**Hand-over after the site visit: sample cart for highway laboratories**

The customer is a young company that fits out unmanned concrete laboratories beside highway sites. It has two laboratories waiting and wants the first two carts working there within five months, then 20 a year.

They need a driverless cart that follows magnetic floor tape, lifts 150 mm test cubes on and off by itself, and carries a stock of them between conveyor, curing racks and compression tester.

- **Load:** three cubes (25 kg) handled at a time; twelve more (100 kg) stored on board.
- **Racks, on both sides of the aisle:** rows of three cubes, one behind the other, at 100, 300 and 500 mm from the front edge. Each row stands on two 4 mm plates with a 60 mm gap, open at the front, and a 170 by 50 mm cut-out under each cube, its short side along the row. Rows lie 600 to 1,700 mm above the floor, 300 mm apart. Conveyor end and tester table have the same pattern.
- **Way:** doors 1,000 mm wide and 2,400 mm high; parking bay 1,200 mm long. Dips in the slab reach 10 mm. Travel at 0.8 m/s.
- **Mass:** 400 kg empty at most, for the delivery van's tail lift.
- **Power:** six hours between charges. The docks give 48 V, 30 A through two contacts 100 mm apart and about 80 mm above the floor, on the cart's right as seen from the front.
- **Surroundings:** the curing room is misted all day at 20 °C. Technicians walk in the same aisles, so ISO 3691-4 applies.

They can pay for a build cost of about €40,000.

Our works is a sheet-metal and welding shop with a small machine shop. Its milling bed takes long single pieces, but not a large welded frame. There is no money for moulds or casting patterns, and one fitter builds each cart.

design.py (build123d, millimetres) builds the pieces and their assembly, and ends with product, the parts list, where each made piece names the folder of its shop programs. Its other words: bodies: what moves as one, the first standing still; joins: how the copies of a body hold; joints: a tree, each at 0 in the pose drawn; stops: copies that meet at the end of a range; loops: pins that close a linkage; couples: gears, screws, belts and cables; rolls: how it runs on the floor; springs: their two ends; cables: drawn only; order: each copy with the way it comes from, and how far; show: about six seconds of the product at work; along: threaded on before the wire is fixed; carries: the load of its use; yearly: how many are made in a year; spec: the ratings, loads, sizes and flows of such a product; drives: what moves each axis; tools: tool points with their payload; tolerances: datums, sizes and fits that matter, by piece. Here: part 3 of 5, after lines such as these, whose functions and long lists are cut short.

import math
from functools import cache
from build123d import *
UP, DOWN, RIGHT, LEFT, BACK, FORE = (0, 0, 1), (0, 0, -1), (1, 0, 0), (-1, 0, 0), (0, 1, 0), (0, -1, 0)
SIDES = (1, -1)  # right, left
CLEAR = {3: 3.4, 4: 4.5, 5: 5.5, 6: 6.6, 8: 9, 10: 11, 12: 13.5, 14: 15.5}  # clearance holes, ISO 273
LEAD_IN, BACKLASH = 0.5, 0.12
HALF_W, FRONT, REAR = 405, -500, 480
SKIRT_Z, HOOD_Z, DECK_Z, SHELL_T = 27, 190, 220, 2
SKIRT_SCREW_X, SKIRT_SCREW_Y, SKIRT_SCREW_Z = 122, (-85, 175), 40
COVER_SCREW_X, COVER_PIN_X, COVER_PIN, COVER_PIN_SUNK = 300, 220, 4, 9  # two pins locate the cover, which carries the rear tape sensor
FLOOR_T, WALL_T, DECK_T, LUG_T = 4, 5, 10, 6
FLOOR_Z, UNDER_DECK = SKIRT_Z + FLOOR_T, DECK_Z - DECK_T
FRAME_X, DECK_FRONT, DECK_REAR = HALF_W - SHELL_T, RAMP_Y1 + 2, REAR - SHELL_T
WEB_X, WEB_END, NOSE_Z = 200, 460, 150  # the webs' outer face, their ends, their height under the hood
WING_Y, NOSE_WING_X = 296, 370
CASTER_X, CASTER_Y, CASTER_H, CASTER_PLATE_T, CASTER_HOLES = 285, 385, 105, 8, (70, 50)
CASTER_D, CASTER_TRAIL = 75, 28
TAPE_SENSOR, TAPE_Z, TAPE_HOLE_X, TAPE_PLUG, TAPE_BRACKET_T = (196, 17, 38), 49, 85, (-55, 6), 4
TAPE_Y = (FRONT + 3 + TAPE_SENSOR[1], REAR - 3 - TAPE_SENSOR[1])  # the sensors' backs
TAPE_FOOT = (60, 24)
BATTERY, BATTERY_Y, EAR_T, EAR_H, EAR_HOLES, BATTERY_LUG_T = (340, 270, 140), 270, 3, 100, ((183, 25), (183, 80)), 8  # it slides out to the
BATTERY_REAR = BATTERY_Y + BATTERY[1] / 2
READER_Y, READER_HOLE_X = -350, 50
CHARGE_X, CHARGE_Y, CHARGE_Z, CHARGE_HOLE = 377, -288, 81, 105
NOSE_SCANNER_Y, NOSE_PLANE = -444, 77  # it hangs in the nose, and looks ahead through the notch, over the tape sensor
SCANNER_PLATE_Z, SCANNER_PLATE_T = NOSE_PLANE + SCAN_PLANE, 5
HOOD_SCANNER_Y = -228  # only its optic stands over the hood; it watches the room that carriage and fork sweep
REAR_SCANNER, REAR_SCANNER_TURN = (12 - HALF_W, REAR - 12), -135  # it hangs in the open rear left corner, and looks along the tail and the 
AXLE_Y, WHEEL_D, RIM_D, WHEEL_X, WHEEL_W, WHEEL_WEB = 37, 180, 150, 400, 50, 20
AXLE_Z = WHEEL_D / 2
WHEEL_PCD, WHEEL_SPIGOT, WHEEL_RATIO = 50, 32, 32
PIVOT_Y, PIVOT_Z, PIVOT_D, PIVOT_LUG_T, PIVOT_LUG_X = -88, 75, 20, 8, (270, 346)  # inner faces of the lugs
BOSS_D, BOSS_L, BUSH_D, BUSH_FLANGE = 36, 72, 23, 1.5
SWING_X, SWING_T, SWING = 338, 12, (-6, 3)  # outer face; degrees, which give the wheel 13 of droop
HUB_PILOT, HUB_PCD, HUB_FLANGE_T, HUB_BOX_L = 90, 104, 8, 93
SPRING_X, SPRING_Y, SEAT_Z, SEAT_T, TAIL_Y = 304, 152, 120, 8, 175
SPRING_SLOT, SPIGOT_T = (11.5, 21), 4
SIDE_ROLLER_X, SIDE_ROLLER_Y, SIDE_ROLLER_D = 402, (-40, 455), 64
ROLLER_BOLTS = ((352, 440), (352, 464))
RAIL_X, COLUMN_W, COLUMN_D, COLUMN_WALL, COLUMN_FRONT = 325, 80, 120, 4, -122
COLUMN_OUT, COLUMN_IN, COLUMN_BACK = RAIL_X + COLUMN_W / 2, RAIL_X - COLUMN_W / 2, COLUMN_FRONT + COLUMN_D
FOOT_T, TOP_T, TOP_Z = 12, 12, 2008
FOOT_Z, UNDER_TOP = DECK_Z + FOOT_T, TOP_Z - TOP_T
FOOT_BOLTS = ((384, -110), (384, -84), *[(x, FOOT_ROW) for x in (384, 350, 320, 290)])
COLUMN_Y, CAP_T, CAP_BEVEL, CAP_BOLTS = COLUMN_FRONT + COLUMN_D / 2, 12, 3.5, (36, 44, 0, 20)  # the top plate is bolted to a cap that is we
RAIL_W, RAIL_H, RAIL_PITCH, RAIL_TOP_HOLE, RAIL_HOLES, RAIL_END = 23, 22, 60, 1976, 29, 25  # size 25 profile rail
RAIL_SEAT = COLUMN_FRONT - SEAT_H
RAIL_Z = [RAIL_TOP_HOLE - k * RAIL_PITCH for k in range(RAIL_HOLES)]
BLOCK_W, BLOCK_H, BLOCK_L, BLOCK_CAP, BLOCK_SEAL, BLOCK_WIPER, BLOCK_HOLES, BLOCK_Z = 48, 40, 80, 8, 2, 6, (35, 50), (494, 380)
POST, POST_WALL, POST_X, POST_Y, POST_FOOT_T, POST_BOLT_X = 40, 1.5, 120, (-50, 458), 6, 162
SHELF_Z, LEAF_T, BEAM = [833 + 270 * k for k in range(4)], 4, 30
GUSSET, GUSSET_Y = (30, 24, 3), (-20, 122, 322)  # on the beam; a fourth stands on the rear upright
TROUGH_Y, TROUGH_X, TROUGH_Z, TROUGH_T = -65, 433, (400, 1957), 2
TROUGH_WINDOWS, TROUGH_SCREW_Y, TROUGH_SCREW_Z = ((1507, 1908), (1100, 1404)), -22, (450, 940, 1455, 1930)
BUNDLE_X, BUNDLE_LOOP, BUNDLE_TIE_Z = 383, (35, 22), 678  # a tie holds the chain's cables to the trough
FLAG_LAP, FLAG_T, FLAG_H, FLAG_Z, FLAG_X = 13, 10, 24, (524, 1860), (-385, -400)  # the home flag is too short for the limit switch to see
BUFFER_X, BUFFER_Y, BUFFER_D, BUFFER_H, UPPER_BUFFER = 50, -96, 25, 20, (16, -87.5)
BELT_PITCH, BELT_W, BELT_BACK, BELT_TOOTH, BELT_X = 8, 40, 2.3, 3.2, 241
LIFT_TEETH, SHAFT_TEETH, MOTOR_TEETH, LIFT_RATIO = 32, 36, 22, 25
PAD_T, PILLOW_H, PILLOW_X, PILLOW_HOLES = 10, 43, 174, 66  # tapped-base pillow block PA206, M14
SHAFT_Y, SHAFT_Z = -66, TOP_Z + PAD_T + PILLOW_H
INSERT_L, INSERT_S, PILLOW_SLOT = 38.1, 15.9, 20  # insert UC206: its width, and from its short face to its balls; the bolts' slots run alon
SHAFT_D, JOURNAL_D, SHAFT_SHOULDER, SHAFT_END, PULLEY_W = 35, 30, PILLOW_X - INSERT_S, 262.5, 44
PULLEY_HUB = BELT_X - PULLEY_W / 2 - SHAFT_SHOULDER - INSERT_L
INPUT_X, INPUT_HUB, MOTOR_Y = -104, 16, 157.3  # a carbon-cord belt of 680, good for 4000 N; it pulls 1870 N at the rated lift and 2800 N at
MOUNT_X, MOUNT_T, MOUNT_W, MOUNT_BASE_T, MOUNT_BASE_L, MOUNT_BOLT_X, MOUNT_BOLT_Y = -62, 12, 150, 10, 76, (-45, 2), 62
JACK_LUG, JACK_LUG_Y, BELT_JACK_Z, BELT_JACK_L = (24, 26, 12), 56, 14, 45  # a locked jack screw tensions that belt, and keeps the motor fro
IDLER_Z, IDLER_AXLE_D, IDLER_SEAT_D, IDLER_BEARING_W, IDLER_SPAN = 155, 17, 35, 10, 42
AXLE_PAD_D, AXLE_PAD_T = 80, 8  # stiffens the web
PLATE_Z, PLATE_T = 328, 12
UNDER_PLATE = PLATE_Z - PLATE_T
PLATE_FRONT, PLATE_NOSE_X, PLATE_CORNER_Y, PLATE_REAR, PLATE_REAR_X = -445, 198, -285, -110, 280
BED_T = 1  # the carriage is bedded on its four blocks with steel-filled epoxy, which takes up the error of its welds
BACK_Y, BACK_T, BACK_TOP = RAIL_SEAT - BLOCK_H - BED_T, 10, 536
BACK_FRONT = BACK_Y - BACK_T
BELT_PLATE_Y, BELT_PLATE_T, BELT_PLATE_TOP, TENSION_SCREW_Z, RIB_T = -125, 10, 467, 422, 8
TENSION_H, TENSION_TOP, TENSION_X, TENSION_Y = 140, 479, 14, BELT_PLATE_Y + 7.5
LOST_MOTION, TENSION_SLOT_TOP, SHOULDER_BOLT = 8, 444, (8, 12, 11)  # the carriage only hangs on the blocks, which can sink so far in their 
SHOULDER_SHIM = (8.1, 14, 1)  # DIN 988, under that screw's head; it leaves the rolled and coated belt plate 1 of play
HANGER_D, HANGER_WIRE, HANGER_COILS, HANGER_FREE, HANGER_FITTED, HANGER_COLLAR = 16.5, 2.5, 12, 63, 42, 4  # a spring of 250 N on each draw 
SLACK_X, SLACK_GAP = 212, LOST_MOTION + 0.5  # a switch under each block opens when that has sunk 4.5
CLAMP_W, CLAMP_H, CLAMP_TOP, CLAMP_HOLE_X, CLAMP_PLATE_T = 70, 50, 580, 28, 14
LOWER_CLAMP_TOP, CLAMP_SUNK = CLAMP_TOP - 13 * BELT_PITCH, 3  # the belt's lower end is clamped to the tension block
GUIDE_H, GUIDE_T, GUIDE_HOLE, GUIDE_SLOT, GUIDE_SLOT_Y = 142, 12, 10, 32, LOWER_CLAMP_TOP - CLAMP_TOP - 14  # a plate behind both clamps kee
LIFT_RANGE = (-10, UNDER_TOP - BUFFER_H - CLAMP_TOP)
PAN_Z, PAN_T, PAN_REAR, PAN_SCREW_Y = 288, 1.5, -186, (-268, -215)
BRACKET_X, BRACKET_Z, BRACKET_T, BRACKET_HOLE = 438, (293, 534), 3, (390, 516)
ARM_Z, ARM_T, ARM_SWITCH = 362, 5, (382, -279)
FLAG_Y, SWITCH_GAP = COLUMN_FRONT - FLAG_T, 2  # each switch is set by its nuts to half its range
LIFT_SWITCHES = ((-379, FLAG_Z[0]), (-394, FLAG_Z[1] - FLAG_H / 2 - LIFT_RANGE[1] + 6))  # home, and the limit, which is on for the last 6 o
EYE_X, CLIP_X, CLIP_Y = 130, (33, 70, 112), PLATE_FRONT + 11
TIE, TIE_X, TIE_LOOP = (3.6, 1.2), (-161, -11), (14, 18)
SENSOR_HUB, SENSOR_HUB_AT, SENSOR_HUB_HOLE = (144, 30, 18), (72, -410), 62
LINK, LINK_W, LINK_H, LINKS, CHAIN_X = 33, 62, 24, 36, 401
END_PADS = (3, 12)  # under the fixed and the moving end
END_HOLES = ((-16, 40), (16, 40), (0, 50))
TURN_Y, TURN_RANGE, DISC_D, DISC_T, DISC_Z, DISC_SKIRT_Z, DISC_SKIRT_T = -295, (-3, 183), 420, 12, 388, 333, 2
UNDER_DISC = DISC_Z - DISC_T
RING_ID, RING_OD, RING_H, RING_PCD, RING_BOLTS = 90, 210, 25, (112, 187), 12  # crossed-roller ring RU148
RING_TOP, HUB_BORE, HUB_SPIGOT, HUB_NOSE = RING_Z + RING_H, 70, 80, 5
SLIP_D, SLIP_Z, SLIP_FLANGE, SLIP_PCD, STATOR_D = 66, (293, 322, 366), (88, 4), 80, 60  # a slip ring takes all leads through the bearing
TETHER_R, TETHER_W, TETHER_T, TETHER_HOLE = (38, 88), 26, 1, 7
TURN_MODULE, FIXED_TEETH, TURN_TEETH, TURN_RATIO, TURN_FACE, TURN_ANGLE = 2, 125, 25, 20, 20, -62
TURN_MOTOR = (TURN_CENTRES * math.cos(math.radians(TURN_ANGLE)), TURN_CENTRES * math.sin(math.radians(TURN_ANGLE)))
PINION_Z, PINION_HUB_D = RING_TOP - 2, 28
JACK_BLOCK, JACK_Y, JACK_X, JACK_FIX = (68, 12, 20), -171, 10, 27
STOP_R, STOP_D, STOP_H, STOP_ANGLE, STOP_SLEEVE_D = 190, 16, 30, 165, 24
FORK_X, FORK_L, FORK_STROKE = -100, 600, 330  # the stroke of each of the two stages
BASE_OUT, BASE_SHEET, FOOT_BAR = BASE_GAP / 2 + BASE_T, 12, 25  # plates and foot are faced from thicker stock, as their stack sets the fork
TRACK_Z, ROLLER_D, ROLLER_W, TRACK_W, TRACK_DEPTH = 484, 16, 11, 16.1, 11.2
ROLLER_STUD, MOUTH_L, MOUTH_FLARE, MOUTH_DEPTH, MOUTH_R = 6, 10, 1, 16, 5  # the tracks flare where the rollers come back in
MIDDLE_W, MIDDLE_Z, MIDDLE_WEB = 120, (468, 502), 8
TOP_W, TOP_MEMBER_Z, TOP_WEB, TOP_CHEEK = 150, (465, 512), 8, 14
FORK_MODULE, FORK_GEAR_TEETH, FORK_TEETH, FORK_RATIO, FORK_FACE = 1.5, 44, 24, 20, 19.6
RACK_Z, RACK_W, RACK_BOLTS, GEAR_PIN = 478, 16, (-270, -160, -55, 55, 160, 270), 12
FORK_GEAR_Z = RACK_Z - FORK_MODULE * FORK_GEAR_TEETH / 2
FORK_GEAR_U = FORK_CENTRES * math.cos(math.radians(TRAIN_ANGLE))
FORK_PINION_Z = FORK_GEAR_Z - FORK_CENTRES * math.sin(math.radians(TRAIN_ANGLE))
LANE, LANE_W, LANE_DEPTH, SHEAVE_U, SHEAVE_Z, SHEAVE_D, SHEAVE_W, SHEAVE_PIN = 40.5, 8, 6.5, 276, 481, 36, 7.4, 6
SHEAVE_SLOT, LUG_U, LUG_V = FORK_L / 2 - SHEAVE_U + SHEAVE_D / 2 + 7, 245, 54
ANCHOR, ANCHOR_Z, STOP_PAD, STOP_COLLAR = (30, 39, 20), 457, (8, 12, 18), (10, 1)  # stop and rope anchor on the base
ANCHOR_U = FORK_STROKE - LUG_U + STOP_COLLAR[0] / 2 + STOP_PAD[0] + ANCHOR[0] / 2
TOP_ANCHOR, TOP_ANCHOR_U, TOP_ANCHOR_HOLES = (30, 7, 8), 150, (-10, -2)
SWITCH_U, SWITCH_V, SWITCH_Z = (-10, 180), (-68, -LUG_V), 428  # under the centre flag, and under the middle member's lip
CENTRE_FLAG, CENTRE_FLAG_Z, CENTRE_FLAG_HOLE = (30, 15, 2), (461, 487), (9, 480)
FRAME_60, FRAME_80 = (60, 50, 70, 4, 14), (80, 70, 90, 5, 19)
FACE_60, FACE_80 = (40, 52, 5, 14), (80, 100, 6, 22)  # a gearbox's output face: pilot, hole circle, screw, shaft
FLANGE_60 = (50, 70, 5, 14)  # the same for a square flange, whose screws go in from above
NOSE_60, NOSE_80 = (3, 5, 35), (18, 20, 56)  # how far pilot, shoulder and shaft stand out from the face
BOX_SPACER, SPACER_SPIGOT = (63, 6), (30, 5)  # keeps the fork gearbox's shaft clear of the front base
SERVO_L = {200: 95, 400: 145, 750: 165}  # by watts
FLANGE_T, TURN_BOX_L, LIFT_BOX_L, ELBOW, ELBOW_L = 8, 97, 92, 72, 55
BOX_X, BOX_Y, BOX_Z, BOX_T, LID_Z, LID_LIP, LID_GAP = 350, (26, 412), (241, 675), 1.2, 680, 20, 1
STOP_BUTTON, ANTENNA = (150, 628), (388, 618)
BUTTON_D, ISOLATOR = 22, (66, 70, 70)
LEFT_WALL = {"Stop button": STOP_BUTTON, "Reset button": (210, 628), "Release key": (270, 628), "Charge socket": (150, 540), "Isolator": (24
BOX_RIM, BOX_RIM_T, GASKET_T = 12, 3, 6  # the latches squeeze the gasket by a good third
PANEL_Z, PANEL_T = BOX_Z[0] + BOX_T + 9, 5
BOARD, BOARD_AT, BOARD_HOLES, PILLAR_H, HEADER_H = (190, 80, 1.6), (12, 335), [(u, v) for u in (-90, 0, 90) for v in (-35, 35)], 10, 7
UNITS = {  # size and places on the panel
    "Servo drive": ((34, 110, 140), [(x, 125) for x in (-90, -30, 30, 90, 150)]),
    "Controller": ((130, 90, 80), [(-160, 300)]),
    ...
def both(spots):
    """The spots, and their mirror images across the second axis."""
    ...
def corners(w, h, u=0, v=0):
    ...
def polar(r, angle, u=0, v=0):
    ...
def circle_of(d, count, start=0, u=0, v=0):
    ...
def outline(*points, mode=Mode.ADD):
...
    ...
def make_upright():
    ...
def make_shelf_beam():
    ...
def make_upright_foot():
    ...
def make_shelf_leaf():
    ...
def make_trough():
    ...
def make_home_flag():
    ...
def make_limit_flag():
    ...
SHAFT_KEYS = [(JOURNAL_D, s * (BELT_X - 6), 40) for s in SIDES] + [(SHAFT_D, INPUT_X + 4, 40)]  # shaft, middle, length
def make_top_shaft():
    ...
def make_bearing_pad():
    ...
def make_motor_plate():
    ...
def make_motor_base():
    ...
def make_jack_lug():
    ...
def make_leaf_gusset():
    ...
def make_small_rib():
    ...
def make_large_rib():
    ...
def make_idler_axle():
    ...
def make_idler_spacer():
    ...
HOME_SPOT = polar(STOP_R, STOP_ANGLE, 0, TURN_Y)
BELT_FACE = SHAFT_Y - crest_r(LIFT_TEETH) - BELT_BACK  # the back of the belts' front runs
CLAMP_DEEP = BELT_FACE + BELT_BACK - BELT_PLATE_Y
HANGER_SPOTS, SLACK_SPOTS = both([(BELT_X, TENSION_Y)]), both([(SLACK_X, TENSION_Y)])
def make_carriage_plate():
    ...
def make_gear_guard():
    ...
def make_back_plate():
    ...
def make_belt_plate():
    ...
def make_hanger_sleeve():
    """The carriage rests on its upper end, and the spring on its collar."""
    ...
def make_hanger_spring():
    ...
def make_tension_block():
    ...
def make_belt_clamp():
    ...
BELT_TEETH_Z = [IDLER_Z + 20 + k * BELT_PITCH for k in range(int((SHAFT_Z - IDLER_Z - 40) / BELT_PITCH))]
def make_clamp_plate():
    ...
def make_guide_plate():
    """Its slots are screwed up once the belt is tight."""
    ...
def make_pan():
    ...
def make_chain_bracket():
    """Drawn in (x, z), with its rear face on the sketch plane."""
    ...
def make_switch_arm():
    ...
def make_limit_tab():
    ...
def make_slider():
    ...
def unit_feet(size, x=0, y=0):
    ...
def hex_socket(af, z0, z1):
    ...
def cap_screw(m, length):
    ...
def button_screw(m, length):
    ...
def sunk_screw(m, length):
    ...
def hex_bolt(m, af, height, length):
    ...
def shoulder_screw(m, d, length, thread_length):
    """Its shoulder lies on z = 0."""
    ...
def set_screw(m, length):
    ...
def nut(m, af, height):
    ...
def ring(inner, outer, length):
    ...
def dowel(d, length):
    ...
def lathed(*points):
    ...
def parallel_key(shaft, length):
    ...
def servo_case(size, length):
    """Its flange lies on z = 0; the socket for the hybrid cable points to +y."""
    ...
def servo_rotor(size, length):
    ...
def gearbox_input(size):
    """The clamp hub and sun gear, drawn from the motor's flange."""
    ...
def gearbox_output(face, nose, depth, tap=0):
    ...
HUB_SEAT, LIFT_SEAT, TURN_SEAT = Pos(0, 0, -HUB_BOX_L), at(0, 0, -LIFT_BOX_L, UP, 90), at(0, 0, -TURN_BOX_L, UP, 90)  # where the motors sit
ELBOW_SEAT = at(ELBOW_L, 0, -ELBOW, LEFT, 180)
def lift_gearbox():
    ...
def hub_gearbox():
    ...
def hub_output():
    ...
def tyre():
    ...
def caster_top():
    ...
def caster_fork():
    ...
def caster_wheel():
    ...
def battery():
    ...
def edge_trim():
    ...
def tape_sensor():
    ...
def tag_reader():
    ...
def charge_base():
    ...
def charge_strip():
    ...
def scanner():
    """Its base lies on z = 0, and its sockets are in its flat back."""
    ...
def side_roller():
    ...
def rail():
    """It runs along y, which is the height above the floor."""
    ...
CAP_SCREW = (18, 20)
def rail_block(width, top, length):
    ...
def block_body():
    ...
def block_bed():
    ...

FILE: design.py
def block_end(length, inset):
    """The cap that turns the balls, or the seal or the wiper outside it; the screws' heads sink into the wiper."""
    with BuildPart() as p:
        add(rail_block(BLOCK_W - inset, BLOCK_H - 2 * inset, length))
        bore(CLEAR[3], length, *[at(s * CAP_SCREW[0], -length / 2, CAP_SCREW[1], BACK) for s in SIDES])
        if length == BLOCK_WIPER:
            bore(6, 3.5, *[at(s * CAP_SCREW[0], length / 2, CAP_SCREW[1], FORE) for s in SIDES])
    return p.part


def pillow_block():
    with BuildPart() as p:
        with BuildSketch():
            Circle(41)
            patch(-41, 41, -PILLOW_H, 0)
        extrude(amount=12.5, both=True)
        block(-47, 47, -PILLOW_H, 14 - PILLOW_H, -20, 20)
        boss(7, 11, at(0, 40, 0, BACK))  # grease nipple
        bore(62, 3, Pos(0, 0, 9.5), Pos(0, 0, -12.5))
        bore(44.2, 40, Pos(0, 0, -20))
        bore(52.2, 10.2, Pos(0, 0, -5.1))
        bore(14, 18, *[at(s * PILLOW_HOLES / 2, -PILLOW_H, 0, BACK) for s in SIDES])
    return p.part


def pillow_insert():
    z0, r = -INSERT_S, JOURNAL_D / 2
    return lathed((r, z0), (22, z0), (22, -5), (26, -5), (26, 5), (22, 5), (22, z0 + INSERT_L), (r, z0 + INSERT_L))


def toothed_rim(teeth, flanged=True):
    """An HTD 8M pulley before it is bored."""
    r, half = crest_r(teeth), PULLEY_W / 2 - 1.5
    with BuildPart() as p:
        with BuildSketch():
            Circle(r)
            holes(5.2, circle_of(2 * r - 1.6, teeth))
        extrude(amount=half, both=True)
        if flanged:
            boss(2 * r + 8, 1.5, Pos(0, 0, half), Pos(0, 0, -half - 1.5))
    return p.part


def pulley(teeth, shaft, flanged, hub=None):
    """The hub is (diameter, from, to)."""
    with BuildPart() as p:
        add(toothed_rim(teeth, flanged))
        if hub:
            boss(hub[0], hub[2] - hub[1], Pos(0, 0, hub[1]))
        keyed_bore(shaft, -50, 50)
        if not flanged:
            bore(6, hub[0] / 2, at(0, 0, (hub[1] + hub[2]) / 2, BACK))
    return p.part

def idler():
    with BuildPart() as p:
        add(toothed_rim(LIFT_TEETH))
        bore(IDLER_SEAT_D - 5, PULLEY_W, Pos(0, 0, -PULLEY_W / 2))
        bore(IDLER_SEAT_D - 0.02, PULLEY_W, *[at(0, 0, s * (IDLER_SPAN / 2 - IDLER_BEARING_W - 0.1), (0, 0, s)) for s in SIDES])
    return p.part


def belt_loop(r0, r1, span, mode):
    lean = math.degrees(math.asin((r0 - r1) / span))
    Circle(r0, mode=mode)
    with Locations((span, 0)):
        Circle(r1, mode=mode)
    outline(polar(r0, 90 - lean), polar(r0, lean - 90), polar(r1, lean - 90, span), polar(r1, 90 - lean, span), mode=mode)


def input_belt():  # its teeth are left undrawn
    with BuildPart() as p:
        with BuildSketch():
            for back, mode in ((BELT_BACK, Mode.ADD), (0, Mode.SUBTRACT)):
                belt_loop(crest_r(SHAFT_TEETH) + back, crest_r(MOTOR_TEETH) + back, MOTOR_Y - SHAFT_Y, mode)
        extrude(amount=BELT_W / 2, both=True)
    return p.part


def lift_belt():
    # The belt is open between its two clamps and has teeth all along; it is drawn closed, and smooth on the pulleys
    r = crest_r(LIFT_TEETH)
    flank = [spot for z in BELT_TEETH_Z for spot in ((r, z - 2.4), (r - BELT_TOOTH, z - 1.3), (r - BELT_TOOTH, z + 1.3), (r, z + 2.4))]
    with BuildPart() as p:
        with BuildSketch():
            with Locations((0, (IDLER_Z + SHAFT_Z) / 2)):
                SlotCenterToCenter(SHAFT_Z - IDLER_Z, 2 * (r + BELT_BACK), rotation=90)
            symmetric((r, IDLER_Z), *flank, (r, SHAFT_Z), mode=Mode.SUBTRACT)
            holes(2 * r, [(0, IDLER_Z), (0, SHAFT_Z)])
        extrude(amount=BELT_W / 2, both=True)
    return p.part


LINK_IN = LINK_W / 2 - 6


def link_cheeks(x0, x1, y0, y1, pin_y):
    for s in SIDES:
        block(s * x0, s * x1, y0, y1, -LINK_H / 2, LINK_H / 2)
        boss(LINK_H, x1 - x0, at(s * x0, pin_y, 0, (s, 0, 0)))


def link_head():
    """The inner cheeks and pins, at the origin."""
    link_cheeks(LINK_IN, LINK_IN + 2.8, 0, 20.6, 0)
    boss(7.8, 6, *[at(s * LINK_IN, 0, 0, (s, 0, 0)) for s in SIDES])


def link_tail(y):
    """The outer cheeks, with eyes for the next link's pins."""
    link_cheeks(LINK_IN + 3, LINK_W / 2, y - 20.6, y, y)
    for s in SIDES:
        block(s * LINK_IN, s * LINK_W / 2, y - 20.6, y - 12.4, -LINK_H / 2, LINK_H / 2)
    bore(8, 4, *[at(s * (LINK_IN + 2.9), y, 0, (s, 0, 0)) for s in SIDES])


def chain_link():
    """It is closed on the outside of the loop, with a crossbar on the inside."""
    with BuildPart() as p:
        link_head()
        link_tail(LINK)
        block(-LINK_IN, LINK_IN, 0.6, 20.6, -LINK_H / 2, 2 - LINK_H / 2)
        block(0.2 - LINK_IN, LINK_IN - 0.2, 20, LINK - 0.6, -LINK_H / 2, 2 - LINK_H / 2)
        block(-LINK_IN, LINK_IN, 11, 20.6, LINK_H / 2 - 2, LINK_H / 2)
    return p.part


def chain_end(moving):
    way, low = (1 if moving else -1), -LINK_H / 2 - END_PADS[moving]
    with BuildPart() as p:
        link_head() if moving else link_tail(0)
        block(-LINK_W / 2, LINK_W / 2, way * 14, way * 58, low, 2 - LINK_H / 2)
        for s in SIDES:
            block(s * LINK_IN, s * LINK_W / 2, way * 14, way * 58, low, LINK_H / 2)
        bore(4, END_PADS[moving] + 2, *[Pos(u, way * v, low) for u, v in END_HOLES])
    return p.part


def cable_duct():
    z0, z1 = TROUGH_WINDOWS[1][0] - 20, TROUGH_Z[1] - 10
    with BuildPart() as p:
        block(0, 52, 0, 24, z0, z1)
        block(2, 50, 2, 24, z0, z1, Mode.SUBTRACT)
        with Locations(*[(6, 0, z) for z in range(z0 + LINK, z1 - 10, LINK)]):
            Box(20, 30, 3, mode=Mode.SUBTRACT)
    return p.part


def slewing_ring(inner):
    a, b, mid = RING_ID / 2, RING_OD / 2, 74
    race = lambda r: [(r, 0), (r, 8), (r + 4.5, RING_H / 2), (r, RING_H - 8), (r, RING_H)]
    with BuildPart() as p:
        if inner:
            turned((a, 0), *race(mid - 0.1), (a, RING_H))
            with Locations(*[at(u, v, 0, DOWN) for u, v in circle_of(RING_PCD[0], RING_BOLTS, 15)]):
                CounterBoreHole(CLEAR[8] / 2, 7, 8.6)
        else:
            turned((b, 0), *race(mid + 0.1), (b, RING_H))
            bore(CLEAR[8], RING_H, *[Pos(u, v) for u, v in circle_of(RING_PCD[1], RING_BOLTS, 15)])
    return p.part


def slip_rotor():
    (_, joint, top), (d, t), seat = SLIP_Z, SLIP_FLANGE, RING_TOP - HUB_NOSE
    with BuildPart() as p:
        boss(SLIP_D, top - joint, Pos(0, 0, joint))
        boss(d, t, at(0, 0, seat, DOWN))
        bore(30.2, 30.2, Pos(0, 0, joint))
        bore(CLEAR[4], t, *[at(u, v, seat, DOWN) for u, v in circle_of(SLIP_PCD, 3, 30)])
    return p.part


def slip_stator():
    low, joint, _ = SLIP_Z
    with BuildPart() as p:
        boss(STATOR_D, joint - 0.2 - low, Pos(0, 0, low))
        boss(30, joint + 30 - low, Pos(0, 0, low))
        block(-6, 6, 0, TETHER_R[0] + 5, UNDER_PLATE, joint - 0.2)  # the lug for the tether
        bore(4, 10, Pos(0, TETHER_R[0], UNDER_PLATE))
    return p.part


def cam_follower(stud):
    r = ROLLER_D / 2
    with BuildPart() as p:
        turned((0, -stud), (ROLLER_STUD / 2 - LEAD_IN, -stud), (ROLLER_STUD / 2, LEAD_IN - stud), (ROLLER_STUD / 2, 0),
            (5.5, 0), (5.5, 0.6), (r - 0.5, 0.6), (r, 1.1), (r, ROLLER_W + 0.1), (r - 0.5, ROLLER_W + 0.6), (0, ROLLER_W + 0.6))
        hex_socket(3, ROLLER_W - 3, ROLLER_W + 1)
    return p.part


SWITCH_L, HOME_SWITCH_L = 45, 30


def eye_sensor():
    with BuildPart() as p:
        block(-9, 9, 3, 34, 0, 12)
        boss(9, 1.5, Pos(0, 25, 12))
        bore(3, 8, Pos(0, 10), Pos(0, 24))
    return p.part


def sensor_hub():
    with BuildPart() as p:
        with BuildSketch():
            RectangleRounded(*SENSOR_HUB[:2], 4)
        extrude(amount=SENSOR_HUB[2])
        bore(4, 10, *[Pos(s * SENSOR_HUB_HOLE, 0) for s in SIDES])
    return p.part


def cable_clip():
    with BuildPart() as p:
        block(-7, 7, -9, 9, -18, 0)
        fillet(p.edges().filter_by(Axis.X).group_by(Axis.Z)[0], 6)
        bore(10, 14, at(-7, 0, -10, RIGHT))
    return p.part


def cable_tie(reach, height):
    with BuildPart() as p:
        with BuildSketch(Plane.YZ):
            patch(-TIE[1], reach + TIE[1], -TIE[1], height + TIE[1], TIE[1] + 0.2)
            window(0, reach, 0, height, 0.2)
        extrude(amount=TIE[0] / 2, both=True)
    return p.part


def latch_base():
    with BuildPart() as p:
        block(-11, 11, 584, 622, 0, 1.5)
        block(-7.5, 7.5, 610, 622, 1.5, 10)
    return p.part


def latch_lever():
    with BuildPart() as p:
        block(-10, 10, 578, 642, 1.5, 12)
        block(-7.5, 7.5, 583, 628, 1.5, 12, Mode.SUBTRACT)
        with BuildSketch(Plane.XY.offset(7)):
            outline((-3, 640), (3, 640), (12, 668), (12, 675), (-12, 675), (-12, 668))
            outline((0, 648), (8.5, 669), (8.5, 672), (-8.5, 672), (-8.5, 669), mode=Mode.SUBTRACT)
        extrude(amount=3)
    return p.part


def latch_keeper():
    with BuildPart() as p:
        block(-9, 9, 662, 676, LID_GAP + BOX_T, LID_GAP + BOX_T + 1.5)
        block(-5, 5, 666, 672, LID_GAP + BOX_T, 13)
    return p.part


def lid_gasket():
    with BuildPart() as p:
        with BuildSketch():
            Rectangle(2 * BOX_X - 0.4, BOX_Y[1] - BOX_Y[0] - 0.4)
            Rectangle(2 * BOX_X - 20, BOX_Y[1] - BOX_Y[0] - 20, mode=Mode.SUBTRACT)
        extrude(amount=GASKET_T)
    return p.part


def gland():
    with BuildPart() as p:
        add(nut(10, 19, 3.5))
        turned((5, -8), (8, -8), (8, 0), (7.6, 0), (7.6, 5.5), (10.6, 5.5), (10.6, 19), (10, 20), (7.6, 25), (5, 25))
    return p.part


def antenna():
    with BuildPart() as p:
        turned((0, -9), (3, -9), (3, 0), (6, 0), (6, 36), (0, 36))
        with Locations(at(0, -7, 33, BACK)):
            Cone(7, 3.5, 104, align=(Align.CENTER, Align.CENTER, Align.MIN))
    return p.part


def wall_unit(*head):
    """A button, key switch or socket for a hole of 22; the head is its half section outside the wall."""
    return lathed((0, -45), (10, -45), (10, -12), (BUTTON_D / 2, -12), (BUTTON_D / 2, 0), (14, 0), *head)


def release_key():
    with BuildPart() as p:
        add(wall_unit((14, 14), (0, 14)))
        block(-1.5, 1.5, -11, 11, 14, 36)
    return p.part


def isolator():
    """It lies against the wall's inside; its threaded neck and its shaft reach out through the hole."""
    depth, w, h = ISOLATOR
    with BuildPart() as p:
        block(-w / 2, w / 2, -h / 2, h / 2, -BOX_T - depth, -BOX_T)
        boss(BUTTON_D, 8 + BOX_T, Pos(0, 0, -BOX_T))
        block(-3, 3, -3, 3, 8, 22)
    return p.part


def isolator_handle():
    with BuildPart() as p:
        boss(44, 12, Pos(0, 0, 8))
        block(-7, 7, -24, 24, 20, 38)
        block(-3, 3, -3, 3, 8, 22, Mode.SUBTRACT)
        bore(8, 14, at(-7, 14, 30, RIGHT))  # for a padlock
    return p.part


def panel_unit(size):
    w, d, h = size
    with BuildPart() as p:
        block(-w / 2, w / 2, -d / 2, d / 2, 0, h)
        block(-w / 2, w / 2, -d / 2 - 12, d / 2 + 12, 0, 3)
        block(3 - w / 2, w / 2 - 3, 4 - d / 2, d / 2 - 4, h, h + 8)  # plug-in terminals
        bore(CLEAR[4], 3, *[Pos(*spot) for spot in unit_feet(size)])
    return p.part


def pillar():
    with BuildPart() as p:
        add(nut(3, 5.5, PILLAR_H))
        boss(3, 9, Pos(0, 0, -6))
    return p.part


# ---------------------------------------------------------------- places

def sideways(x, y, z, spin=0):
    """A right and a left place that point outward."""
    return [at(s * x, y, z, (s, 0, 0), spin * (s < 0)) for s in SIDES]


def on_fork(u, v, z, way=UP, spin=0):
    return at(FORK_X + u, TURN_Y + v, z, way, spin)


def bolt_circle(places, pcd, count, start, z, flip=False):
    return [place * at(u, v, z, DOWN if flip else UP) for place in places for u, v in circle_of(pcd, count, start)]


HUBS = sideways(SWING_X, AXLE_Y, AXLE_Z)
WHEEL_MOTORS = [place * HUB_SEAT for place in HUBS]
WHEELS = sideways(WHEEL_X - WHEEL_W, AXLE_Y, AXLE_Z)
BOSS_X = sum(PIVOT_LUG_X) / 2 - BOSS_L / 2
CASTERS = corners(2 * CASTER_X, 2 * CASTER_Y)
TAPES = [at(0, TAPE_Y[0], TAPE_Z, FORE), at(0, TAPE_Y[1], TAPE_Z, BACK)]
TAPE_BRACKET = Pos(0, TAPE_Y[0], FLOOR_Z)
SCANNERS = [Pos(*REAR_SCANNER, UNDER_DECK) * Rot(0, 0, REAR_SCANNER_TURN) * Rot(0, 180, 0), Pos(0, NOSE_SCANNER_Y, SCANNER_PLATE_Z) * Rot(0, 180, 0),
            Pos(0, HOOD_SCANNER_Y, SCANNER_PLATE_Z + SCANNER_PLATE_T),
            Pos(-REAR_SCANNER[0], REAR_SCANNER[1], UNDER_DECK) * Rot(0, 0, -REAR_SCANNER_TURN) * Rot(0, 180, 0)]
CHARGER = at(CHARGE_X, CHARGE_Y, CHARGE_Z, RIGHT)
SKIRT_SCREWS = [at(s * SKIRT_SCREW_X, FRONT, SKIRT_SCREW_Z, FORE) for s in SIDES] + [place for y in SKIRT_SCREW_Y for place in sideways(HALF_W, y, SKIRT_SCREW_Z)]
COVER_SCREWS = [at(x, REAR, z, BACK) for x, z in both([(COVER_SCREW_X, SKIRT_SCREW_Z), (COVER_SCREW_X, DECK_Z - DECK_T / 2)])]
SWING_NUT_Z = swung(SPRING_Y + 4, SEAT_Z - SEAT_T, SWING[0])[1]
GUSSET_SPOTS = [(POST_X - BEAM / 2, y) for y in GUSSET_Y] + [(POST_X - POST / 2, POST_Y[1])]
RAILS = [at(s * RAIL_X, RAIL_SEAT, 0, FORE) for s in SIDES]
BLOCKS = [place * Pos(0, z) for place in RAILS for z in BLOCK_Z]
BLOCK_CAPS = [place * Rot(0, 0, turn) * Pos(0, (BLOCK_L + BLOCK_CAP) / 2) for place in BLOCKS for turn in (0, 180)]
BLOCK_SEALS = [place * Pos(0, (BLOCK_CAP + BLOCK_SEAL) / 2) for place in BLOCK_CAPS]
BLOCK_WIPERS = [place * Pos(0, (BLOCK_SEAL + BLOCK_WIPER) / 2) for place in BLOCK_SEALS]
PILLOWS = sideways(PILLOW_X, SHAFT_Y, SHAFT_Z)
PILLOW_BOLTS = both([(PILLOW_X, SHAFT_Y + s * PILLOW_HOLES / 2) for s in SIDES])
SHAFT = at(0, SHAFT_Y, SHAFT_Z, RIGHT)
LIFT_BOX = at(MOUNT_X, MOTOR_Y, SHAFT_Z, LEFT)
LIFT_MOTOR = LIFT_BOX * LIFT_SEAT
MOTOR_PULLEY = MOUNT_X - INPUT_X
IDLERS = sideways(BELT_X, SHAFT_Y, IDLER_Z)
IDLER_BEARINGS = [place * Pos(0, 0, z) for place in IDLERS for z in (-IDLER_SPAN / 2, IDLER_SPAN / 2 - IDLER_BEARING_W)]
CLAMPS, LOWER_CLAMPS, TENSION_BLOCKS = ([at(s * BELT_X, BELT_FACE + BELT_BACK, z, FORE) for s in SIDES] for z in (CLAMP_TOP, LOWER_CLAMP_TOP, TENSION_TOP))
SLOT_SEATS = [at(x, MOTOR_Y + s * MOUNT_BOLT_Y, UNDER_TOP, DOWN) for x in MOUNT_BOLT_X for s in SIDES]
TENSION_BOLTS = [at(s * BELT_X, BELT_PLATE_Y, TENSION_SCREW_Z, FORE) for s in SIDES]
HANGERS = [Pos(*spot, UNDER_PLATE - HANGER_FITTED) for spot in HANGER_SPOTS]
SLACK_TIPS = [Pos(*spot, TENSION_TOP - TENSION_H - SLACK_GAP) for spot in SLACK_SPOTS]
JACK_SEAT = Pos(MOUNT_X - MOUNT_T / 2, 0, TOP_Z)
TENSION_SPOTS = both([(BELT_X + s * TENSION_X, TENSION_Y) for s in SIDES])
PAN_EYE = at(EYE_X, PLATE_FRONT - PAN_T, PAN_Z, FORE)
CHAIN_HEADINGS, CHAIN_PINS = chain_shape(0)
CHAIN_LINKS = [Location((CHAIN_X, *pin), (h, 0, 0)) for pin, h in zip(CHAIN_PINS, CHAIN_HEADINGS)]
TABLE = Pos(0, TURN_Y, 0)
TURN_BOX = TABLE * at(*TURN_MOTOR, DISC_Z, DOWN)
TURN_SERVO = TURN_BOX * TURN_SEAT
TURN_SCREWS = bolt_circle([TURN_BOX], FLANGE_60[1], 4, 45, -FLANGE_T, True)
TURN_PINION = TABLE * at(*TURN_MOTOR, PINION_Z + TURN_FACE, DOWN, -TURN_ANGLE)
JACK = TABLE * Pos(TURN_MOTOR[0], JACK_Y, DISC_Z)
FORK_BOX = on_fork(0, BASE_OUT + BOX_SPACER[1], FORK_PINION_Z, FORE)
FORK_SERVO = FORK_BOX * ELBOW_SEAT
SERVOS = [(WHEEL_MOTORS[0], FRAME_60), (WHEEL_MOTORS[1], FRAME_60), (LIFT_MOTOR, FRAME_80), (TURN_SERVO, FRAME_60), (FORK_SERVO, FRAME_60)]
FORK_GEAR_SPIN = 90 + math.degrees((FORK_GEAR_U - math.pi * FORK_MODULE * 9.5) / (RACK_Z - FORK_GEAR_Z))
FORK_GEARS = [on_fork(s * FORK_GEAR_U, FORK_FACE / 2, FORK_GEAR_Z, FORE, 90 + s * (FORK_GEAR_SPIN - 90)) for s in SIDES]
BASE_SIDES = lambda spots: [on_fork(u, s * BASE_OUT, TRACK_Z, (0, s, 0)) for s in (-1, 1) for u in spots]
TOP_SIDES = lambda spots: [on_fork(u, s * (TOP_W / 2 - TOP_CHEEK), TRACK_Z, (0, -s, 0)) for s in (-1, 1) for u in spots]
ANCHORS = [on_fork(-s * ANCHOR_U, s * BASE_OUT, ANCHOR_Z, (0, s, 0)) for s in SIDES]
STOP_SCREWS = [on_fork(s * LUG_U, s * LUG_V, MIDDLE_Z[0], DOWN) for s in SIDES]
SHEAVES = [on_fork(s * SHEAVE_U, s * LANE, SHEAVE_Z, FORE) for s in SIDES]
ROPE_STUDS = [on_fork(s * (ANCHOR[0] / 2 - ANCHOR_U), s * LANE, SHEAVE_Z - SHEAVE_D / 2, (s, 0, 0)) for s in SIDES]
TOP_ANCHORS = [on_fork(-s * TOP_ANCHOR_U, s * LANE, TOP_MEMBER_Z[1] - TOP_WEB, UP, 180 * (s < 0)) for s in SIDES]
SWITCHES = [  # the face of the bracket that is toward the tip, its thickness, and how far the tip stands out
    *[(at(s * ARM_SWITCH[0], ARM_SWITCH[1], ARM_Z + ARM_T), ARM_T, DISC_Z - SWITCH_GAP - ARM_Z - ARM_T) for s in SIDES],  # the fork's base at 180 and at 0 degrees
    *[(at(x, BACK_Y, z, BACK), ARM_T, FLAG_Y - SWITCH_GAP - BACK_Y) for x, z in LIFT_SWITCHES],  # the lift's home and its upper limit
    (on_fork(SWITCH_U[0], SWITCH_V[0], SWITCH_Z), 2, CENTRE_FLAG_Z[0] - SWITCH_GAP - SWITCH_Z),  # the fork is stowed
    (on_fork(SWITCH_U[1], SWITCH_V[1], SWITCH_Z), 2, MIDDLE_Z[0] - SWITCH_GAP - SWITCH_Z),  # off while the fork is out toward its long end, on at the other side
    (at(*HOME_SPOT, PLATE_Z), PLATE_T, UNDER_DISC - STOP_H - 8 - SWITCH_GAP - PLATE_Z),  # a short one, under the head of the disc's stop bolt
]
SWITCH_TIPS = [place * Pos(0, 0, out) for place, _, out in SWITCHES]
SWITCH_LENGTHS = [SWITCH_L] * (len(SWITCHES) - 1) + [HOME_SWITCH_L]
WALL = {name: at(-BOX_X, *spot, LEFT) for name, spot in LEFT_WALL.items()}
BUTTONS = [at(BOX_X, *STOP_BUTTON, RIGHT), *list(WALL.values())[:-1]]
PANEL_TOP = PANEL_Z + PANEL_T

if __name__ == "__main__":
    web, wing, nose_wing, caster_plate, pivot_lug, skirt_lug = make_web(), make_wing(), make_nose_wing(), make_caster_plate(), make_pivot_lug(), make_skirt_lug()
    end_washer, small_rib, slider = make_end_washer(), make_small_rib(), make_slider()
    buffer = lathed((0, -14), (4, -14), (4, 0), (BUFFER_D / 2, 0), (BUFFER_D / 2 - 2, BUFFER_H), (0, BUFFER_H))
    short_switch = lathed((0, 0), (4, 0), (4, -HOME_SWITCH_L), (0, -HOME_SWITCH_L))

    def many(piece, places):
        return [place * piece for place in places]

    def on_panel(unit):
        size, spots = UNITS[unit]
        return many(panel_unit(size), [Pos(*spot, PANEL_TOP) for spot in spots])

    assembly = Compound(children=[
        Pos(0, 0, SKIRT_Z) * make_floor_plate(),  # Floor plate-1
        *many(web, [across_x(WEB_X, WALL_T, s) for s in SIDES]),  # Web
        across_y(DECK_FRONT, WALL_T) * make_cross_wall(),  # Cross wall-1
        *many(wing, [across_y(y, WALL_T, s) for y in (DECK_FRONT, WING_Y - WALL_T) for s in SIDES]),  # Wing
        *many(nose_wing, [across_y(-WING_Y, WALL_T, s) for s in SIDES]),  # Nose wing
        across_y(-WING_Y, WALL_T) * make_nose_wall(),  # Nose wall-1
        Pos(0, 0, SCANNER_PLATE_Z) * make_scanner_plate(),  # Scanner plate-1
        *many(caster_plate, [Rot(0, 0, turn) * level(CASTER_H, CASTER_PLATE_T, s) for turn, s in ((0, 1), (180, -1), (0, -1), (180, 1))]),  # Caster plate
        *many(pivot_lug, [across_x(x, PIVOT_LUG_T, s) for s in SIDES for x in (PIVOT_LUG_X[0], PIVOT_LUG_X[1] + PIVOT_LUG_T)]),  # Pivot lug
        *many(skirt_lug, [place * Pos(0, 0, -SHELL_T - LUG_T) for place in SKIRT_SCREWS + COVER_SCREWS[::2]]),  # Skirt lug
        *many(make_axle_pad(), sideways(WEB_X - WALL_T - AXLE_PAD_T, SHAFT_Y, IDLER_Z)),  # Axle pad
        *many(make_battery_lug(), [Pos(0, 0, FLOOR_Z) * across_y(BATTERY_REAR - BATTERY_LUG_T, BATTERY_LUG_T, s) for s in SIDES]),  # Battery lug
        CHARGER * Pos(0, 0, -WALL_T) * make_charge_wall(),  # Charge wall-1
        Pos(0, 0, UNDER_DECK) * make_deck(),  # Deck-1
        Pos(0, 0, DECK_Z) * edge_trim(),  # Edge trim-1
        *many(make_buffer_post(), [Pos(s * BUFFER_X, BUFFER_Y, DECK_Z) for s in SIDES]),  # Buffer post
        *many(buffer, [Pos(s * BUFFER_X, BUFFER_Y, UNDER_PLATE + LIFT_RANGE[0] - BUFFER_H) for s in SIDES]),  # Lower buffer
        Pos() * make_skirt(),  # Skirt-1
        Pos() * make_hood(),  # Hood-1
        across_y(DECK_REAR, SHELL_T) * make_rear_cover(),  # Rear cover-1
        Pos(0, TAPE_Y[1], TAPE_Z) * make_cover_bracket(),  # Cover bracket-1
        *many(dowel(COVER_PIN, 12), [at(s * COVER_PIN_X, DECK_REAR - COVER_PIN_SUNK, DECK_Z - DECK_T / 2, BACK) for s in SIDES]),  # Cover pin
        *many(cap_screw(5, 8), SKIRT_SCREWS),  # Skirt screw
        *many(button_screw(5, 8), COVER_SCREWS),  # Cover screw
        *many(caster_top(), [Pos(x, y, CASTER_H) for x, y in CASTERS]),  # Caster top
        *many(caster_fork(), [Pos(x, y, CASTER_H) for x, y in CASTERS]),  # Caster fork
        *many(caster_wheel(), [at(x, y + CASTER_TRAIL, CASTER_D / 2, RIGHT) for x, y in CASTERS]),  # Caster wheel
        *many(cap_screw(8, 12), [at(*spot, CASTER_H - 4, DOWN) for x, y in CASTERS for spot in corners(*CASTER_HOLES, x, y)]),  # Caster screw
        Pos(0, BATTERY_Y, FLOOR_Z) * battery(),  # Battery-1
        *many(cap_screw(6, 10), [at(x, BATTERY_REAR + EAR_T, FLOOR_Z + z, BACK) for x, z in both(EAR_HOLES)]),  # Battery screw
        TAPE_BRACKET * make_tape_bracket(),  # Tape bracket-1
        *many(cap_screw(4, 8), [TAPE_BRACKET * Pos(s * TAPE_FOOT[0], TAPE_FOOT[1], TAPE_BRACKET_T) for s in SIDES]),  # Tape bracket screw
        *many(tape_sensor(), TAPES),  # Tape sensor
        *many(cap_screw(4, 16), [place * Pos(s * TAPE_HOLE_X, 0, TAPE_SENSOR[1] - 5) for place in TAPES for s in SIDES]),  # Tape sensor screw
        Pos(0, READER_Y, FLOOR_Z) * tag_reader(),  # Tag reader-1
        *many(cap_screw(4, 8), [Pos(s * READER_HOLE_X, READER_Y, FLOOR_Z + 4) for s in SIDES]),  # Reader screw
        CHARGER * charge_base(),  # Charge base-1
        *many(charge_strip(), [CHARGER * Pos(s * 50, 0) for s in SIDES]),  # Charge strip
        *many(cap_screw(5, 16), [CHARGER * Pos(s * CHARGE_HOLE, 0, 10) for s in SIDES]),  # Charge screw
        *many(scanner(), SCANNERS),  # Scanner
        *many(sunk_screw(5, 16), [place * at(*spot, -DECK_T, DOWN) for place in SCANNERS[::3] for spot in scanner_holes()]),  # Scanner screw
        *many(button_screw(5, 12), [place * at(*spot, -SCANNER_PLATE_T, DOWN) for place in SCANNERS[1:3] for spot in scanner_holes()]),  # Front scanner screw
        *many(make_roller_bracket(), [level(DECK_Z, FOOT_T, s) for s in SIDES]),  # Roller bracket
        *many(cap_screw(8, 20), [Pos(*spot, FOOT_Z) for spot in both(ROLLER_BOLTS)]),  # Roller bracket screw
        *many(side_roller(), [Pos(*spot, FOOT_Z) for spot in both([(SIDE_ROLLER_X, y) for y in SIDE_ROLLER_Y])]),  # Side roller

        *many(make_swing_plate(), [across_x(SWING_X, SWING_T, s) for s in SIDES]),  # Swing plate
        *many(make_pivot_boss(), sideways(BOSS_X, PIVOT_Y, PIVOT_Z)),  # Pivot boss
        *many(make_spring_seat(), [level(SEAT_Z - SEAT_T, SEAT_T, s) for s in SIDES]),  # Spring seat

        *many(make_spring_spigot(), [Pos(s * SPRING_X, SPRING_Y, z) for z in (SEAT_Z, UNDER_DECK - SPIGOT_T) for s in SIDES]),  # Spring spigot
        *many(lathed((PIVOT_D / 2, -20), (BUSH_D / 2, -20), (BUSH_D / 2, 0), (15, 0), (15, BUSH_FLANGE), (PIVOT_D / 2, BUSH_FLANGE)), [at(s * x, PIVOT_Y, PIVOT_Z, (s * way, 0, 0)) for s in SIDES for x, way in ((BOSS_X + BOSS_L, 1), (BOSS_X, -1))]),  # Pivot bush
        *many(make_pivot_pin(), sideways(PIVOT_LUG_X[0] - PIVOT_LUG_T, PIVOT_Y, PIVOT_Z)),  # Pivot pin
        *many(end_washer, sideways(PIVOT_LUG_X[0] - PIVOT_LUG_T - 4, PIVOT_Y, PIVOT_Z)),  # End washer
        *many(cap_screw(8, 20), [at(s * (PIVOT_LUG_X[0] - PIVOT_LUG_T - 4), PIVOT_Y, PIVOT_Z, (-s, 0, 0)) for s in SIDES]),  # Pivot screw
        *many(make_spring(), [Pos(s * SPRING_X, SPRING_Y, SEAT_Z) for s in SIDES]),  # Spring
        *many(hex_bolt(10, 16, 6.4, 180), [Pos(s * SPRING_X, SPRING_Y, DECK_Z) for s in SIDES]),  # Spring bolt
        *many(nut(10, 16, 11.4), [at(s * SPRING_X, SPRING_Y, SWING_NUT_Z, DOWN, 30) for s in SIDES]),  # Spring nut
        *many(hub_gearbox(), HUBS),  # Hub gearbox
        *many(hub_output(), HUBS),  # Hub output
        *many(gearbox_input(FRAME_60), WHEEL_MOTORS),  # Hub input
        *many(cap_screw(6, 20), bolt_circle(HUBS, HUB_PCD, 6, 0, HUB_FLANGE_T)),  # Hub screw
        *many(servo_case(FRAME_60, SERVO_L[400]), WHEEL_MOTORS),  # Wheel motor
        *many(servo_rotor(FRAME_60, SERVO_L[400]), WHEEL_MOTORS),  # Wheel rotor
        *many(cap_screw(4, 16), bolt_circle(WHEEL_MOTORS, FRAME_60[2], 4, 45, -FLANGE_T, True)),  # Wheel motor screw
        *many(make_wheel_hub(), WHEELS),  # Wheel hub
        *many(tyre(), WHEELS),  # Tyre
        *many(cap_screw(6, 25), bolt_circle(WHEELS, WHEEL_PCD, 6, 0, WHEEL_W - 7)),  # Wheel screw

        *many(make_column_foot(), [level(DECK_Z, FOOT_T, s) for s in SIDES]),  # Column foot
        Pos(RAIL_X, COLUMN_Y, FOOT_Z) * make_trough_column(),  # Right column-1
        Pos(-RAIL_X, COLUMN_Y, FOOT_Z) * make_column(),  # Left column-1
        *many(make_column_cap(), [Pos(s * RAIL_X, COLUMN_Y, UNDER_TOP - CAP_T) for s in SIDES]),  # Column cap
        RAILS[0] * make_rail_strip(),  # Rail strip-1
        RAILS[1] * make_left_rail_strip(),  # Left rail strip-1
        Pos(0, 0, UNDER_TOP) * make_top_plate(),  # Top plate-1
        *many(ring(8.4, 16, 1.6), [Pos(*spot, TOP_Z) for spot in TOP_BOLTS]),  # Top washer
        *many(cap_screw(8, 25), [Pos(*spot, TOP_Z + 1.6) for spot in TOP_BOLTS]),  # Top bolt
        *many(make_upright_foot(), [Pos(0, y) * level(DECK_Z, POST_FOOT_T, s) for s in SIDES for y in POST_Y]),  # Upright foot
        *many(make_upright(), [Pos(s * POST_X, y, DECK_Z + POST_FOOT_T) for s in SIDES for y in POST_Y]),  # Upright
        *many(make_shelf_beam(), [at(s * POST_X, POST_Y[0] + POST / 2, z - LEAF_T - BEAM / 2, BACK) for s in SIDES for z in SHELF_Z]),  # Shelf beam
        *many(make_shelf_leaf(), [level(z - LEAF_T, LEAF_T, s) for s in SIDES for z in SHELF_Z]),  # Shelf leaf
        *many(make_leaf_gusset(), [at(s * x, y + s * GUSSET[2] / 2, z - LEAF_T, (0, -s, 0), 180) for s in SIDES for z in SHELF_Z for x, y in GUSSET_SPOTS]),  # Leaf gusset
        Pos(0, 0, FLAG_Z[0]) * across_y(FLAG_Y, FLAG_T) * make_home_flag(),  # Home flag-1
        Pos(0, 0, FLAG_Z[1]) * across_y(FLAG_Y, FLAG_T) * make_limit_flag(),  # Limit flag-1
        *many(ring(10.5, 20, 2), [Pos(*spot, FOOT_Z) for spot in both(FOOT_BOLTS)]),  # Column washer
        *many(cap_screw(10, 25), [Pos(*spot, FOOT_Z + 2) for spot in both(FOOT_BOLTS)]),  # Column bolt
        *many(cap_screw(8, 16), [Pos(*spot, DECK_Z + POST_FOOT_T) for spot in both([(POST_BOLT_X, y) for y in POST_Y])]),  # Upright bolt
        Pos() * make_trough(),  # Trough-1
        *many(button_screw(4, 6), [at(COLUMN_OUT + TROUGH_T, TROUGH_SCREW_Y, z, RIGHT) for z in TROUGH_SCREW_Z]),  # Trough screw
        Pos(COLUMN_OUT + 5, TROUGH_Y + TROUGH_T, 0) * cable_duct(),  # Cable duct-1
        at(BUNDLE_X, TROUGH_Y + TROUGH_T, BUNDLE_TIE_Z, FORE, -90) * cable_tie(*BUNDLE_LOOP),  # Bundle tie-1
        *many(rail(), RAILS),  # Rail
        *many(cap_screw(6, 25), [place * Pos(0, z, RAIL_H - 9) for place in RAILS for z in RAIL_Z]),  # Rail screw
        *many(lathed((0, 0), (5.5, 0), (5.5, 2.5), (0, 2.5)), [place * Pos(0, z, RAIL_H - 2.5) for place in RAILS for z in RAIL_Z]),  # Rail cap
        *many(buffer, [at(*spot, UNDER_TOP, DOWN) for spot in UPPER_BUFFERS]),  # Upper buffer

        *many(make_bearing_pad(), [Pos(s * PILLOW_X, SHAFT_Y, TOP_Z) for s in SIDES]),  # Bearing pad
        *many(pillow_block(), PILLOWS),  # Pillow block
        *many(pillow_insert(), PILLOWS),  # Pillow insert
        *many(ring(15, 28, 2.5), [at(*spot, UNDER_TOP, DOWN) for spot in PILLOW_BOLTS]),  # Pillow washer
        *many(cap_screw(14, 40), [at(*spot, UNDER_TOP - 2.5, DOWN) for spot in PILLOW_BOLTS]),  # Pillow bolt
        SHAFT * make_top_shaft(),  # Top shaft-1
        *many(parallel_key(JOURNAL_D, SHAFT_KEYS[0][2]), [SHAFT * Pos(0, 0, z) for _, z, _ in SHAFT_KEYS[:2]]),  # Pulley key
        SHAFT * Pos(0, 0, SHAFT_KEYS[2][1]) * parallel_key(SHAFT_D, SHAFT_KEYS[2][2]),  # Input key-1
        *many(pulley(LIFT_TEETH, JOURNAL_D, True, (50, -PULLEY_W / 2 - PULLEY_HUB, 0)), sideways(BELT_X, SHAFT_Y, SHAFT_Z, 180)),  # Lift pulley
        *many(end_washer, sideways(BELT_X + PULLEY_W / 2, SHAFT_Y, SHAFT_Z)),  # End washer
        *many(cap_screw(8, 20), sideways(BELT_X + PULLEY_W / 2 + 4, SHAFT_Y, SHAFT_Z)),  # Shaft screw
        SHAFT * Pos(0, 0, INPUT_X) * pulley(SHAFT_TEETH, SHAFT_D, False, (62, 20, 20 + INPUT_HUB)),  # Input pulley-1
        at(INPUT_X + 20 + INPUT_HUB / 2, SHAFT_Y, SHAFT_Z + SHAFT_D / 2 + 12) * set_screw(6, 12),  # Pulley set screw-1
        at(MOUNT_X - MOUNT_T, MOTOR_Y, SHAFT_Z, RIGHT) * make_motor_plate(),  # Motor plate-1
        Pos(0, MOTOR_Y, TOP_Z) * make_motor_base(),  # Motor base-1
        *many(small_rib, [at(MOUNT_X, MOTOR_Y + y, TOP_Z + MOUNT_BASE_T, FORE) for y in (42 + RIB_T, -42)]),  # Small rib
        *many(ring(8.4, 16, 1.6), SLOT_SEATS),  # Slot washer
        *many(cap_screw(8, 25), [place * Pos(0, 0, 1.6) for place in SLOT_SEATS]),  # Mount bolt
        JACK_SEAT * across_y(JACK_LUG_Y, JACK_LUG[2]) * make_jack_lug(),  # Jack lug-1
        JACK_SEAT * at(0, MOTOR_Y - MOUNT_W / 2 - BELT_JACK_L, BELT_JACK_Z, FORE) * hex_bolt(8, 13, 5.3, BELT_JACK_L),  # Belt jack screw-1
        JACK_SEAT * at(0, JACK_LUG_Y, BELT_JACK_Z, FORE) * nut(8, 13, 6.8),  # Belt jack nut-1
        LIFT_BOX * lift_gearbox(),  # Lift gearbox-1
        LIFT_BOX * gearbox_output(FACE_80, NOSE_80, LIFT_BOX_L - 37, 8),  # Lift output-1
        LIFT_MOTOR * gearbox_input(FRAME_80),  # Lift input-1
        *many(cap_screw(6, 20), bolt_circle([LIFT_BOX], FACE_80[1], 4, 45, MOUNT_T)),  # Lift gearbox screw
        LIFT_MOTOR * servo_case(FRAME_80, SERVO_L[750]),  # Lift motor-1
        LIFT_MOTOR * servo_rotor(FRAME_80, SERVO_L[750]),  # Lift rotor-1
        *many(cap_screw(5, 20), bolt_circle([LIFT_MOTOR], FRAME_80[2], 4, 45, -FLANGE_T, True)),  # Lift motor screw
        LIFT_BOX * Pos(0, 0, MOTOR_PULLEY) * pulley(MOTOR_TEETH, FACE_80[3], True),  # Motor pulley-1
        LIFT_BOX * Pos(0, 0, MOTOR_PULLEY + PULLEY_W / 2) * end_washer,  # End washer-5
        LIFT_BOX * Pos(0, 0, MOTOR_PULLEY + PULLEY_W / 2 + 4) * cap_screw(8, 25),  # Pulley screw-1
        SHAFT * Pos(0, 0, INPUT_X) * input_belt(),  # Input belt-1
        *many(lift_belt(), sideways(BELT_X, SHAFT_Y, 0)),  # Lift belt
        *many(make_idler_axle(), sideways(WEB_X, SHAFT_Y, IDLER_Z)),  # Idler axle
        *many(cap_screw(10, 25), [at(s * (WEB_X - WALL_T - AXLE_PAD_T), SHAFT_Y, IDLER_Z, (-s, 0, 0)) for s in SIDES]),  # Axle bolt
        *many(idler(), IDLERS),  # Idler
        *many(ring(IDLER_AXLE_D, 22.8, IDLER_BEARING_W), IDLER_BEARINGS),  # Idler inner ring
        *many(ring(23.2, IDLER_SEAT_D, IDLER_BEARING_W), IDLER_BEARINGS),  # Idler outer ring
        *many(make_idler_spacer(), [place * Pos(0, 0, IDLER_BEARING_W - IDLER_SPAN / 2) for place in IDLERS]),  # Idler spacer
        *many(ring(8.4, 22, 2), [place * Pos(0, 0, IDLER_SPAN / 2) for place in IDLERS]),  # Idler washer
        *many(cap_screw(8, 16), [place * Pos(0, 0, IDLER_SPAN / 2 + 2) for place in IDLERS]),  # Idler screw

        *many(block_body(), BLOCKS),  # Rail block
        *many(block_end(BLOCK_CAP, 1), BLOCK_CAPS),  # Block cap
        *many(block_end(BLOCK_SEAL, 1.5), BLOCK_SEALS),  # Block seal
        *many(block_end(BLOCK_WIPER, 2), BLOCK_WIPERS),  # Block wiper
        *many(cap_screw(3, 20), [place * at(s * CAP_SCREW[0], BLOCK_WIPER / 2 - 3.5, CAP_SCREW[1], BACK) for place in BLOCK_WIPERS for s in SIDES]),  # Block cap screw
        Pos(0, 0, UNDER_PLATE) * make_carriage_plate(),  # Carriage plate-1
        TABLE * Pos(0, 0, PLATE_Z) * make_gear_guard(),  # Gear guard-1
        *many(make_back_plate(), [across_y(BACK_FRONT, BACK_T, s) for s in SIDES]),  # Back plate
        *many(block_bed(), BLOCKS),  # Block bed
        *many(make_belt_plate(), [across_y(BELT_PLATE_Y - BELT_PLATE_T, BELT_PLATE_T, s) for s in SIDES]),  # Belt plate
        *many(make_large_rib(), [at(s * RAIL_X + RIB_T / 2, BACK_FRONT, PLATE_Z, LEFT) for s in SIDES]),  # Large rib
        *many(small_rib, [at(s * BELT_X + RIB_T / 2, BELT_PLATE_Y - BELT_PLATE_T, PLATE_Z, LEFT) for s in SIDES]),  # Small rib
        at(0, BACK_FRONT + BRACKET_T, 0, FORE) * make_chain_bracket(),  # Chain bracket-1
        *many(make_switch_arm(), [level(ARM_Z, ARM_T, s) for s in SIDES]),  # Switch arm
        across_y(BACK_Y - ARM_T, ARM_T) * make_limit_tab(),  # Limit tab-1
        *many(cap_screw(6, 18), [place * Pos(*spot, BLOCK_H + BED_T + BACK_T) for place in BLOCKS for spot in corners(*BLOCK_HOLES)]),  # Block screw
        *many(lathed((2.75, 0), (16, 0), (16, 8), (13, 13), (5, 13), (5, 7), (2.75, 7)), [at(x, BACK_FRONT, z, FORE) for x, z in both([(RAIL_X - BLOCK_HOLES[0] / 2, BLOCK_Z[0])])]),  # Fork bumper
        *many(cap_screw(5, 16), [at(x, BACK_FRONT - 7, z, FORE) for x, z in both([(RAIL_X - BLOCK_HOLES[0] / 2, BLOCK_Z[0])])]),  # Bumper screw
        *many(make_tension_block(), TENSION_BLOCKS),  # Tension block
        *many(shoulder_screw(6, *SHOULDER_BOLT), TENSION_BOLTS),  # Tension bolt
        *many(ring(*SHOULDER_SHIM), [place * Pos(0, 0, SHOULDER_BOLT[1] - SHOULDER_SHIM[2]) for place in TENSION_BOLTS]),  # Shoulder washer
        *many(cap_screw(8, 80), [place * at(0, 0, -HANGER_COLLAR, DOWN) for place in HANGERS]),  # Draw screw
        *many(make_hanger_sleeve(), HANGERS),  # Hanger sleeve
        *many(make_hanger_spring(), HANGERS),  # Hanger spring
        *many(short_switch, SLACK_TIPS),  # Slack switch
        *many(nut(8, 13, 4), [at(*spot, UNDER_PLATE, DOWN) for spot in SLACK_SPOTS]),  # Slack switch nut
        *many(make_belt_clamp(), CLAMPS),  # Belt clamp
        *many(make_clamp_plate(), CLAMPS + LOWER_CLAMPS),  # Clamp plate
        *many(button_screw(5, 30), [place * Pos(s * CLAMP_HOLE_X, -CLAMP_H / 2, CLAMP_DEEP - sunk) for places, sunk in ((CLAMPS, 0), (LOWER_CLAMPS, CLAMP_SUNK)) for place in places for s in SIDES]),  # Clamp screw
        *many(make_guide_plate(), [place * Pos(0, 0, -CLAMP_PLATE_T - GUIDE_T) for place in CLAMPS]),  # Guide plate
        *many(cap_screw(5, 25), [place * at(s * CLAMP_HOLE_X, -GUIDE_HOLE, -CLAMP_PLATE_T - GUIDE_T, DOWN) for place in CLAMPS + LOWER_CLAMPS for s in SIDES]),  # Guide screw
        *many(cap_screw(6, 110), [Pos(*spot, CLAMP_TOP - 7) for spot in TENSION_SPOTS]),  # Tension screw
        *many(nut(6, 10, 5.2), [at(*spot, z, way) for z, way in ((CLAMP_TOP - CLAMP_H, DOWN), (TENSION_TOP, UP)) for spot in TENSION_SPOTS]),  # Tension nut
        Pos(0, 0, PAN_Z) * make_pan(),  # Pan-1
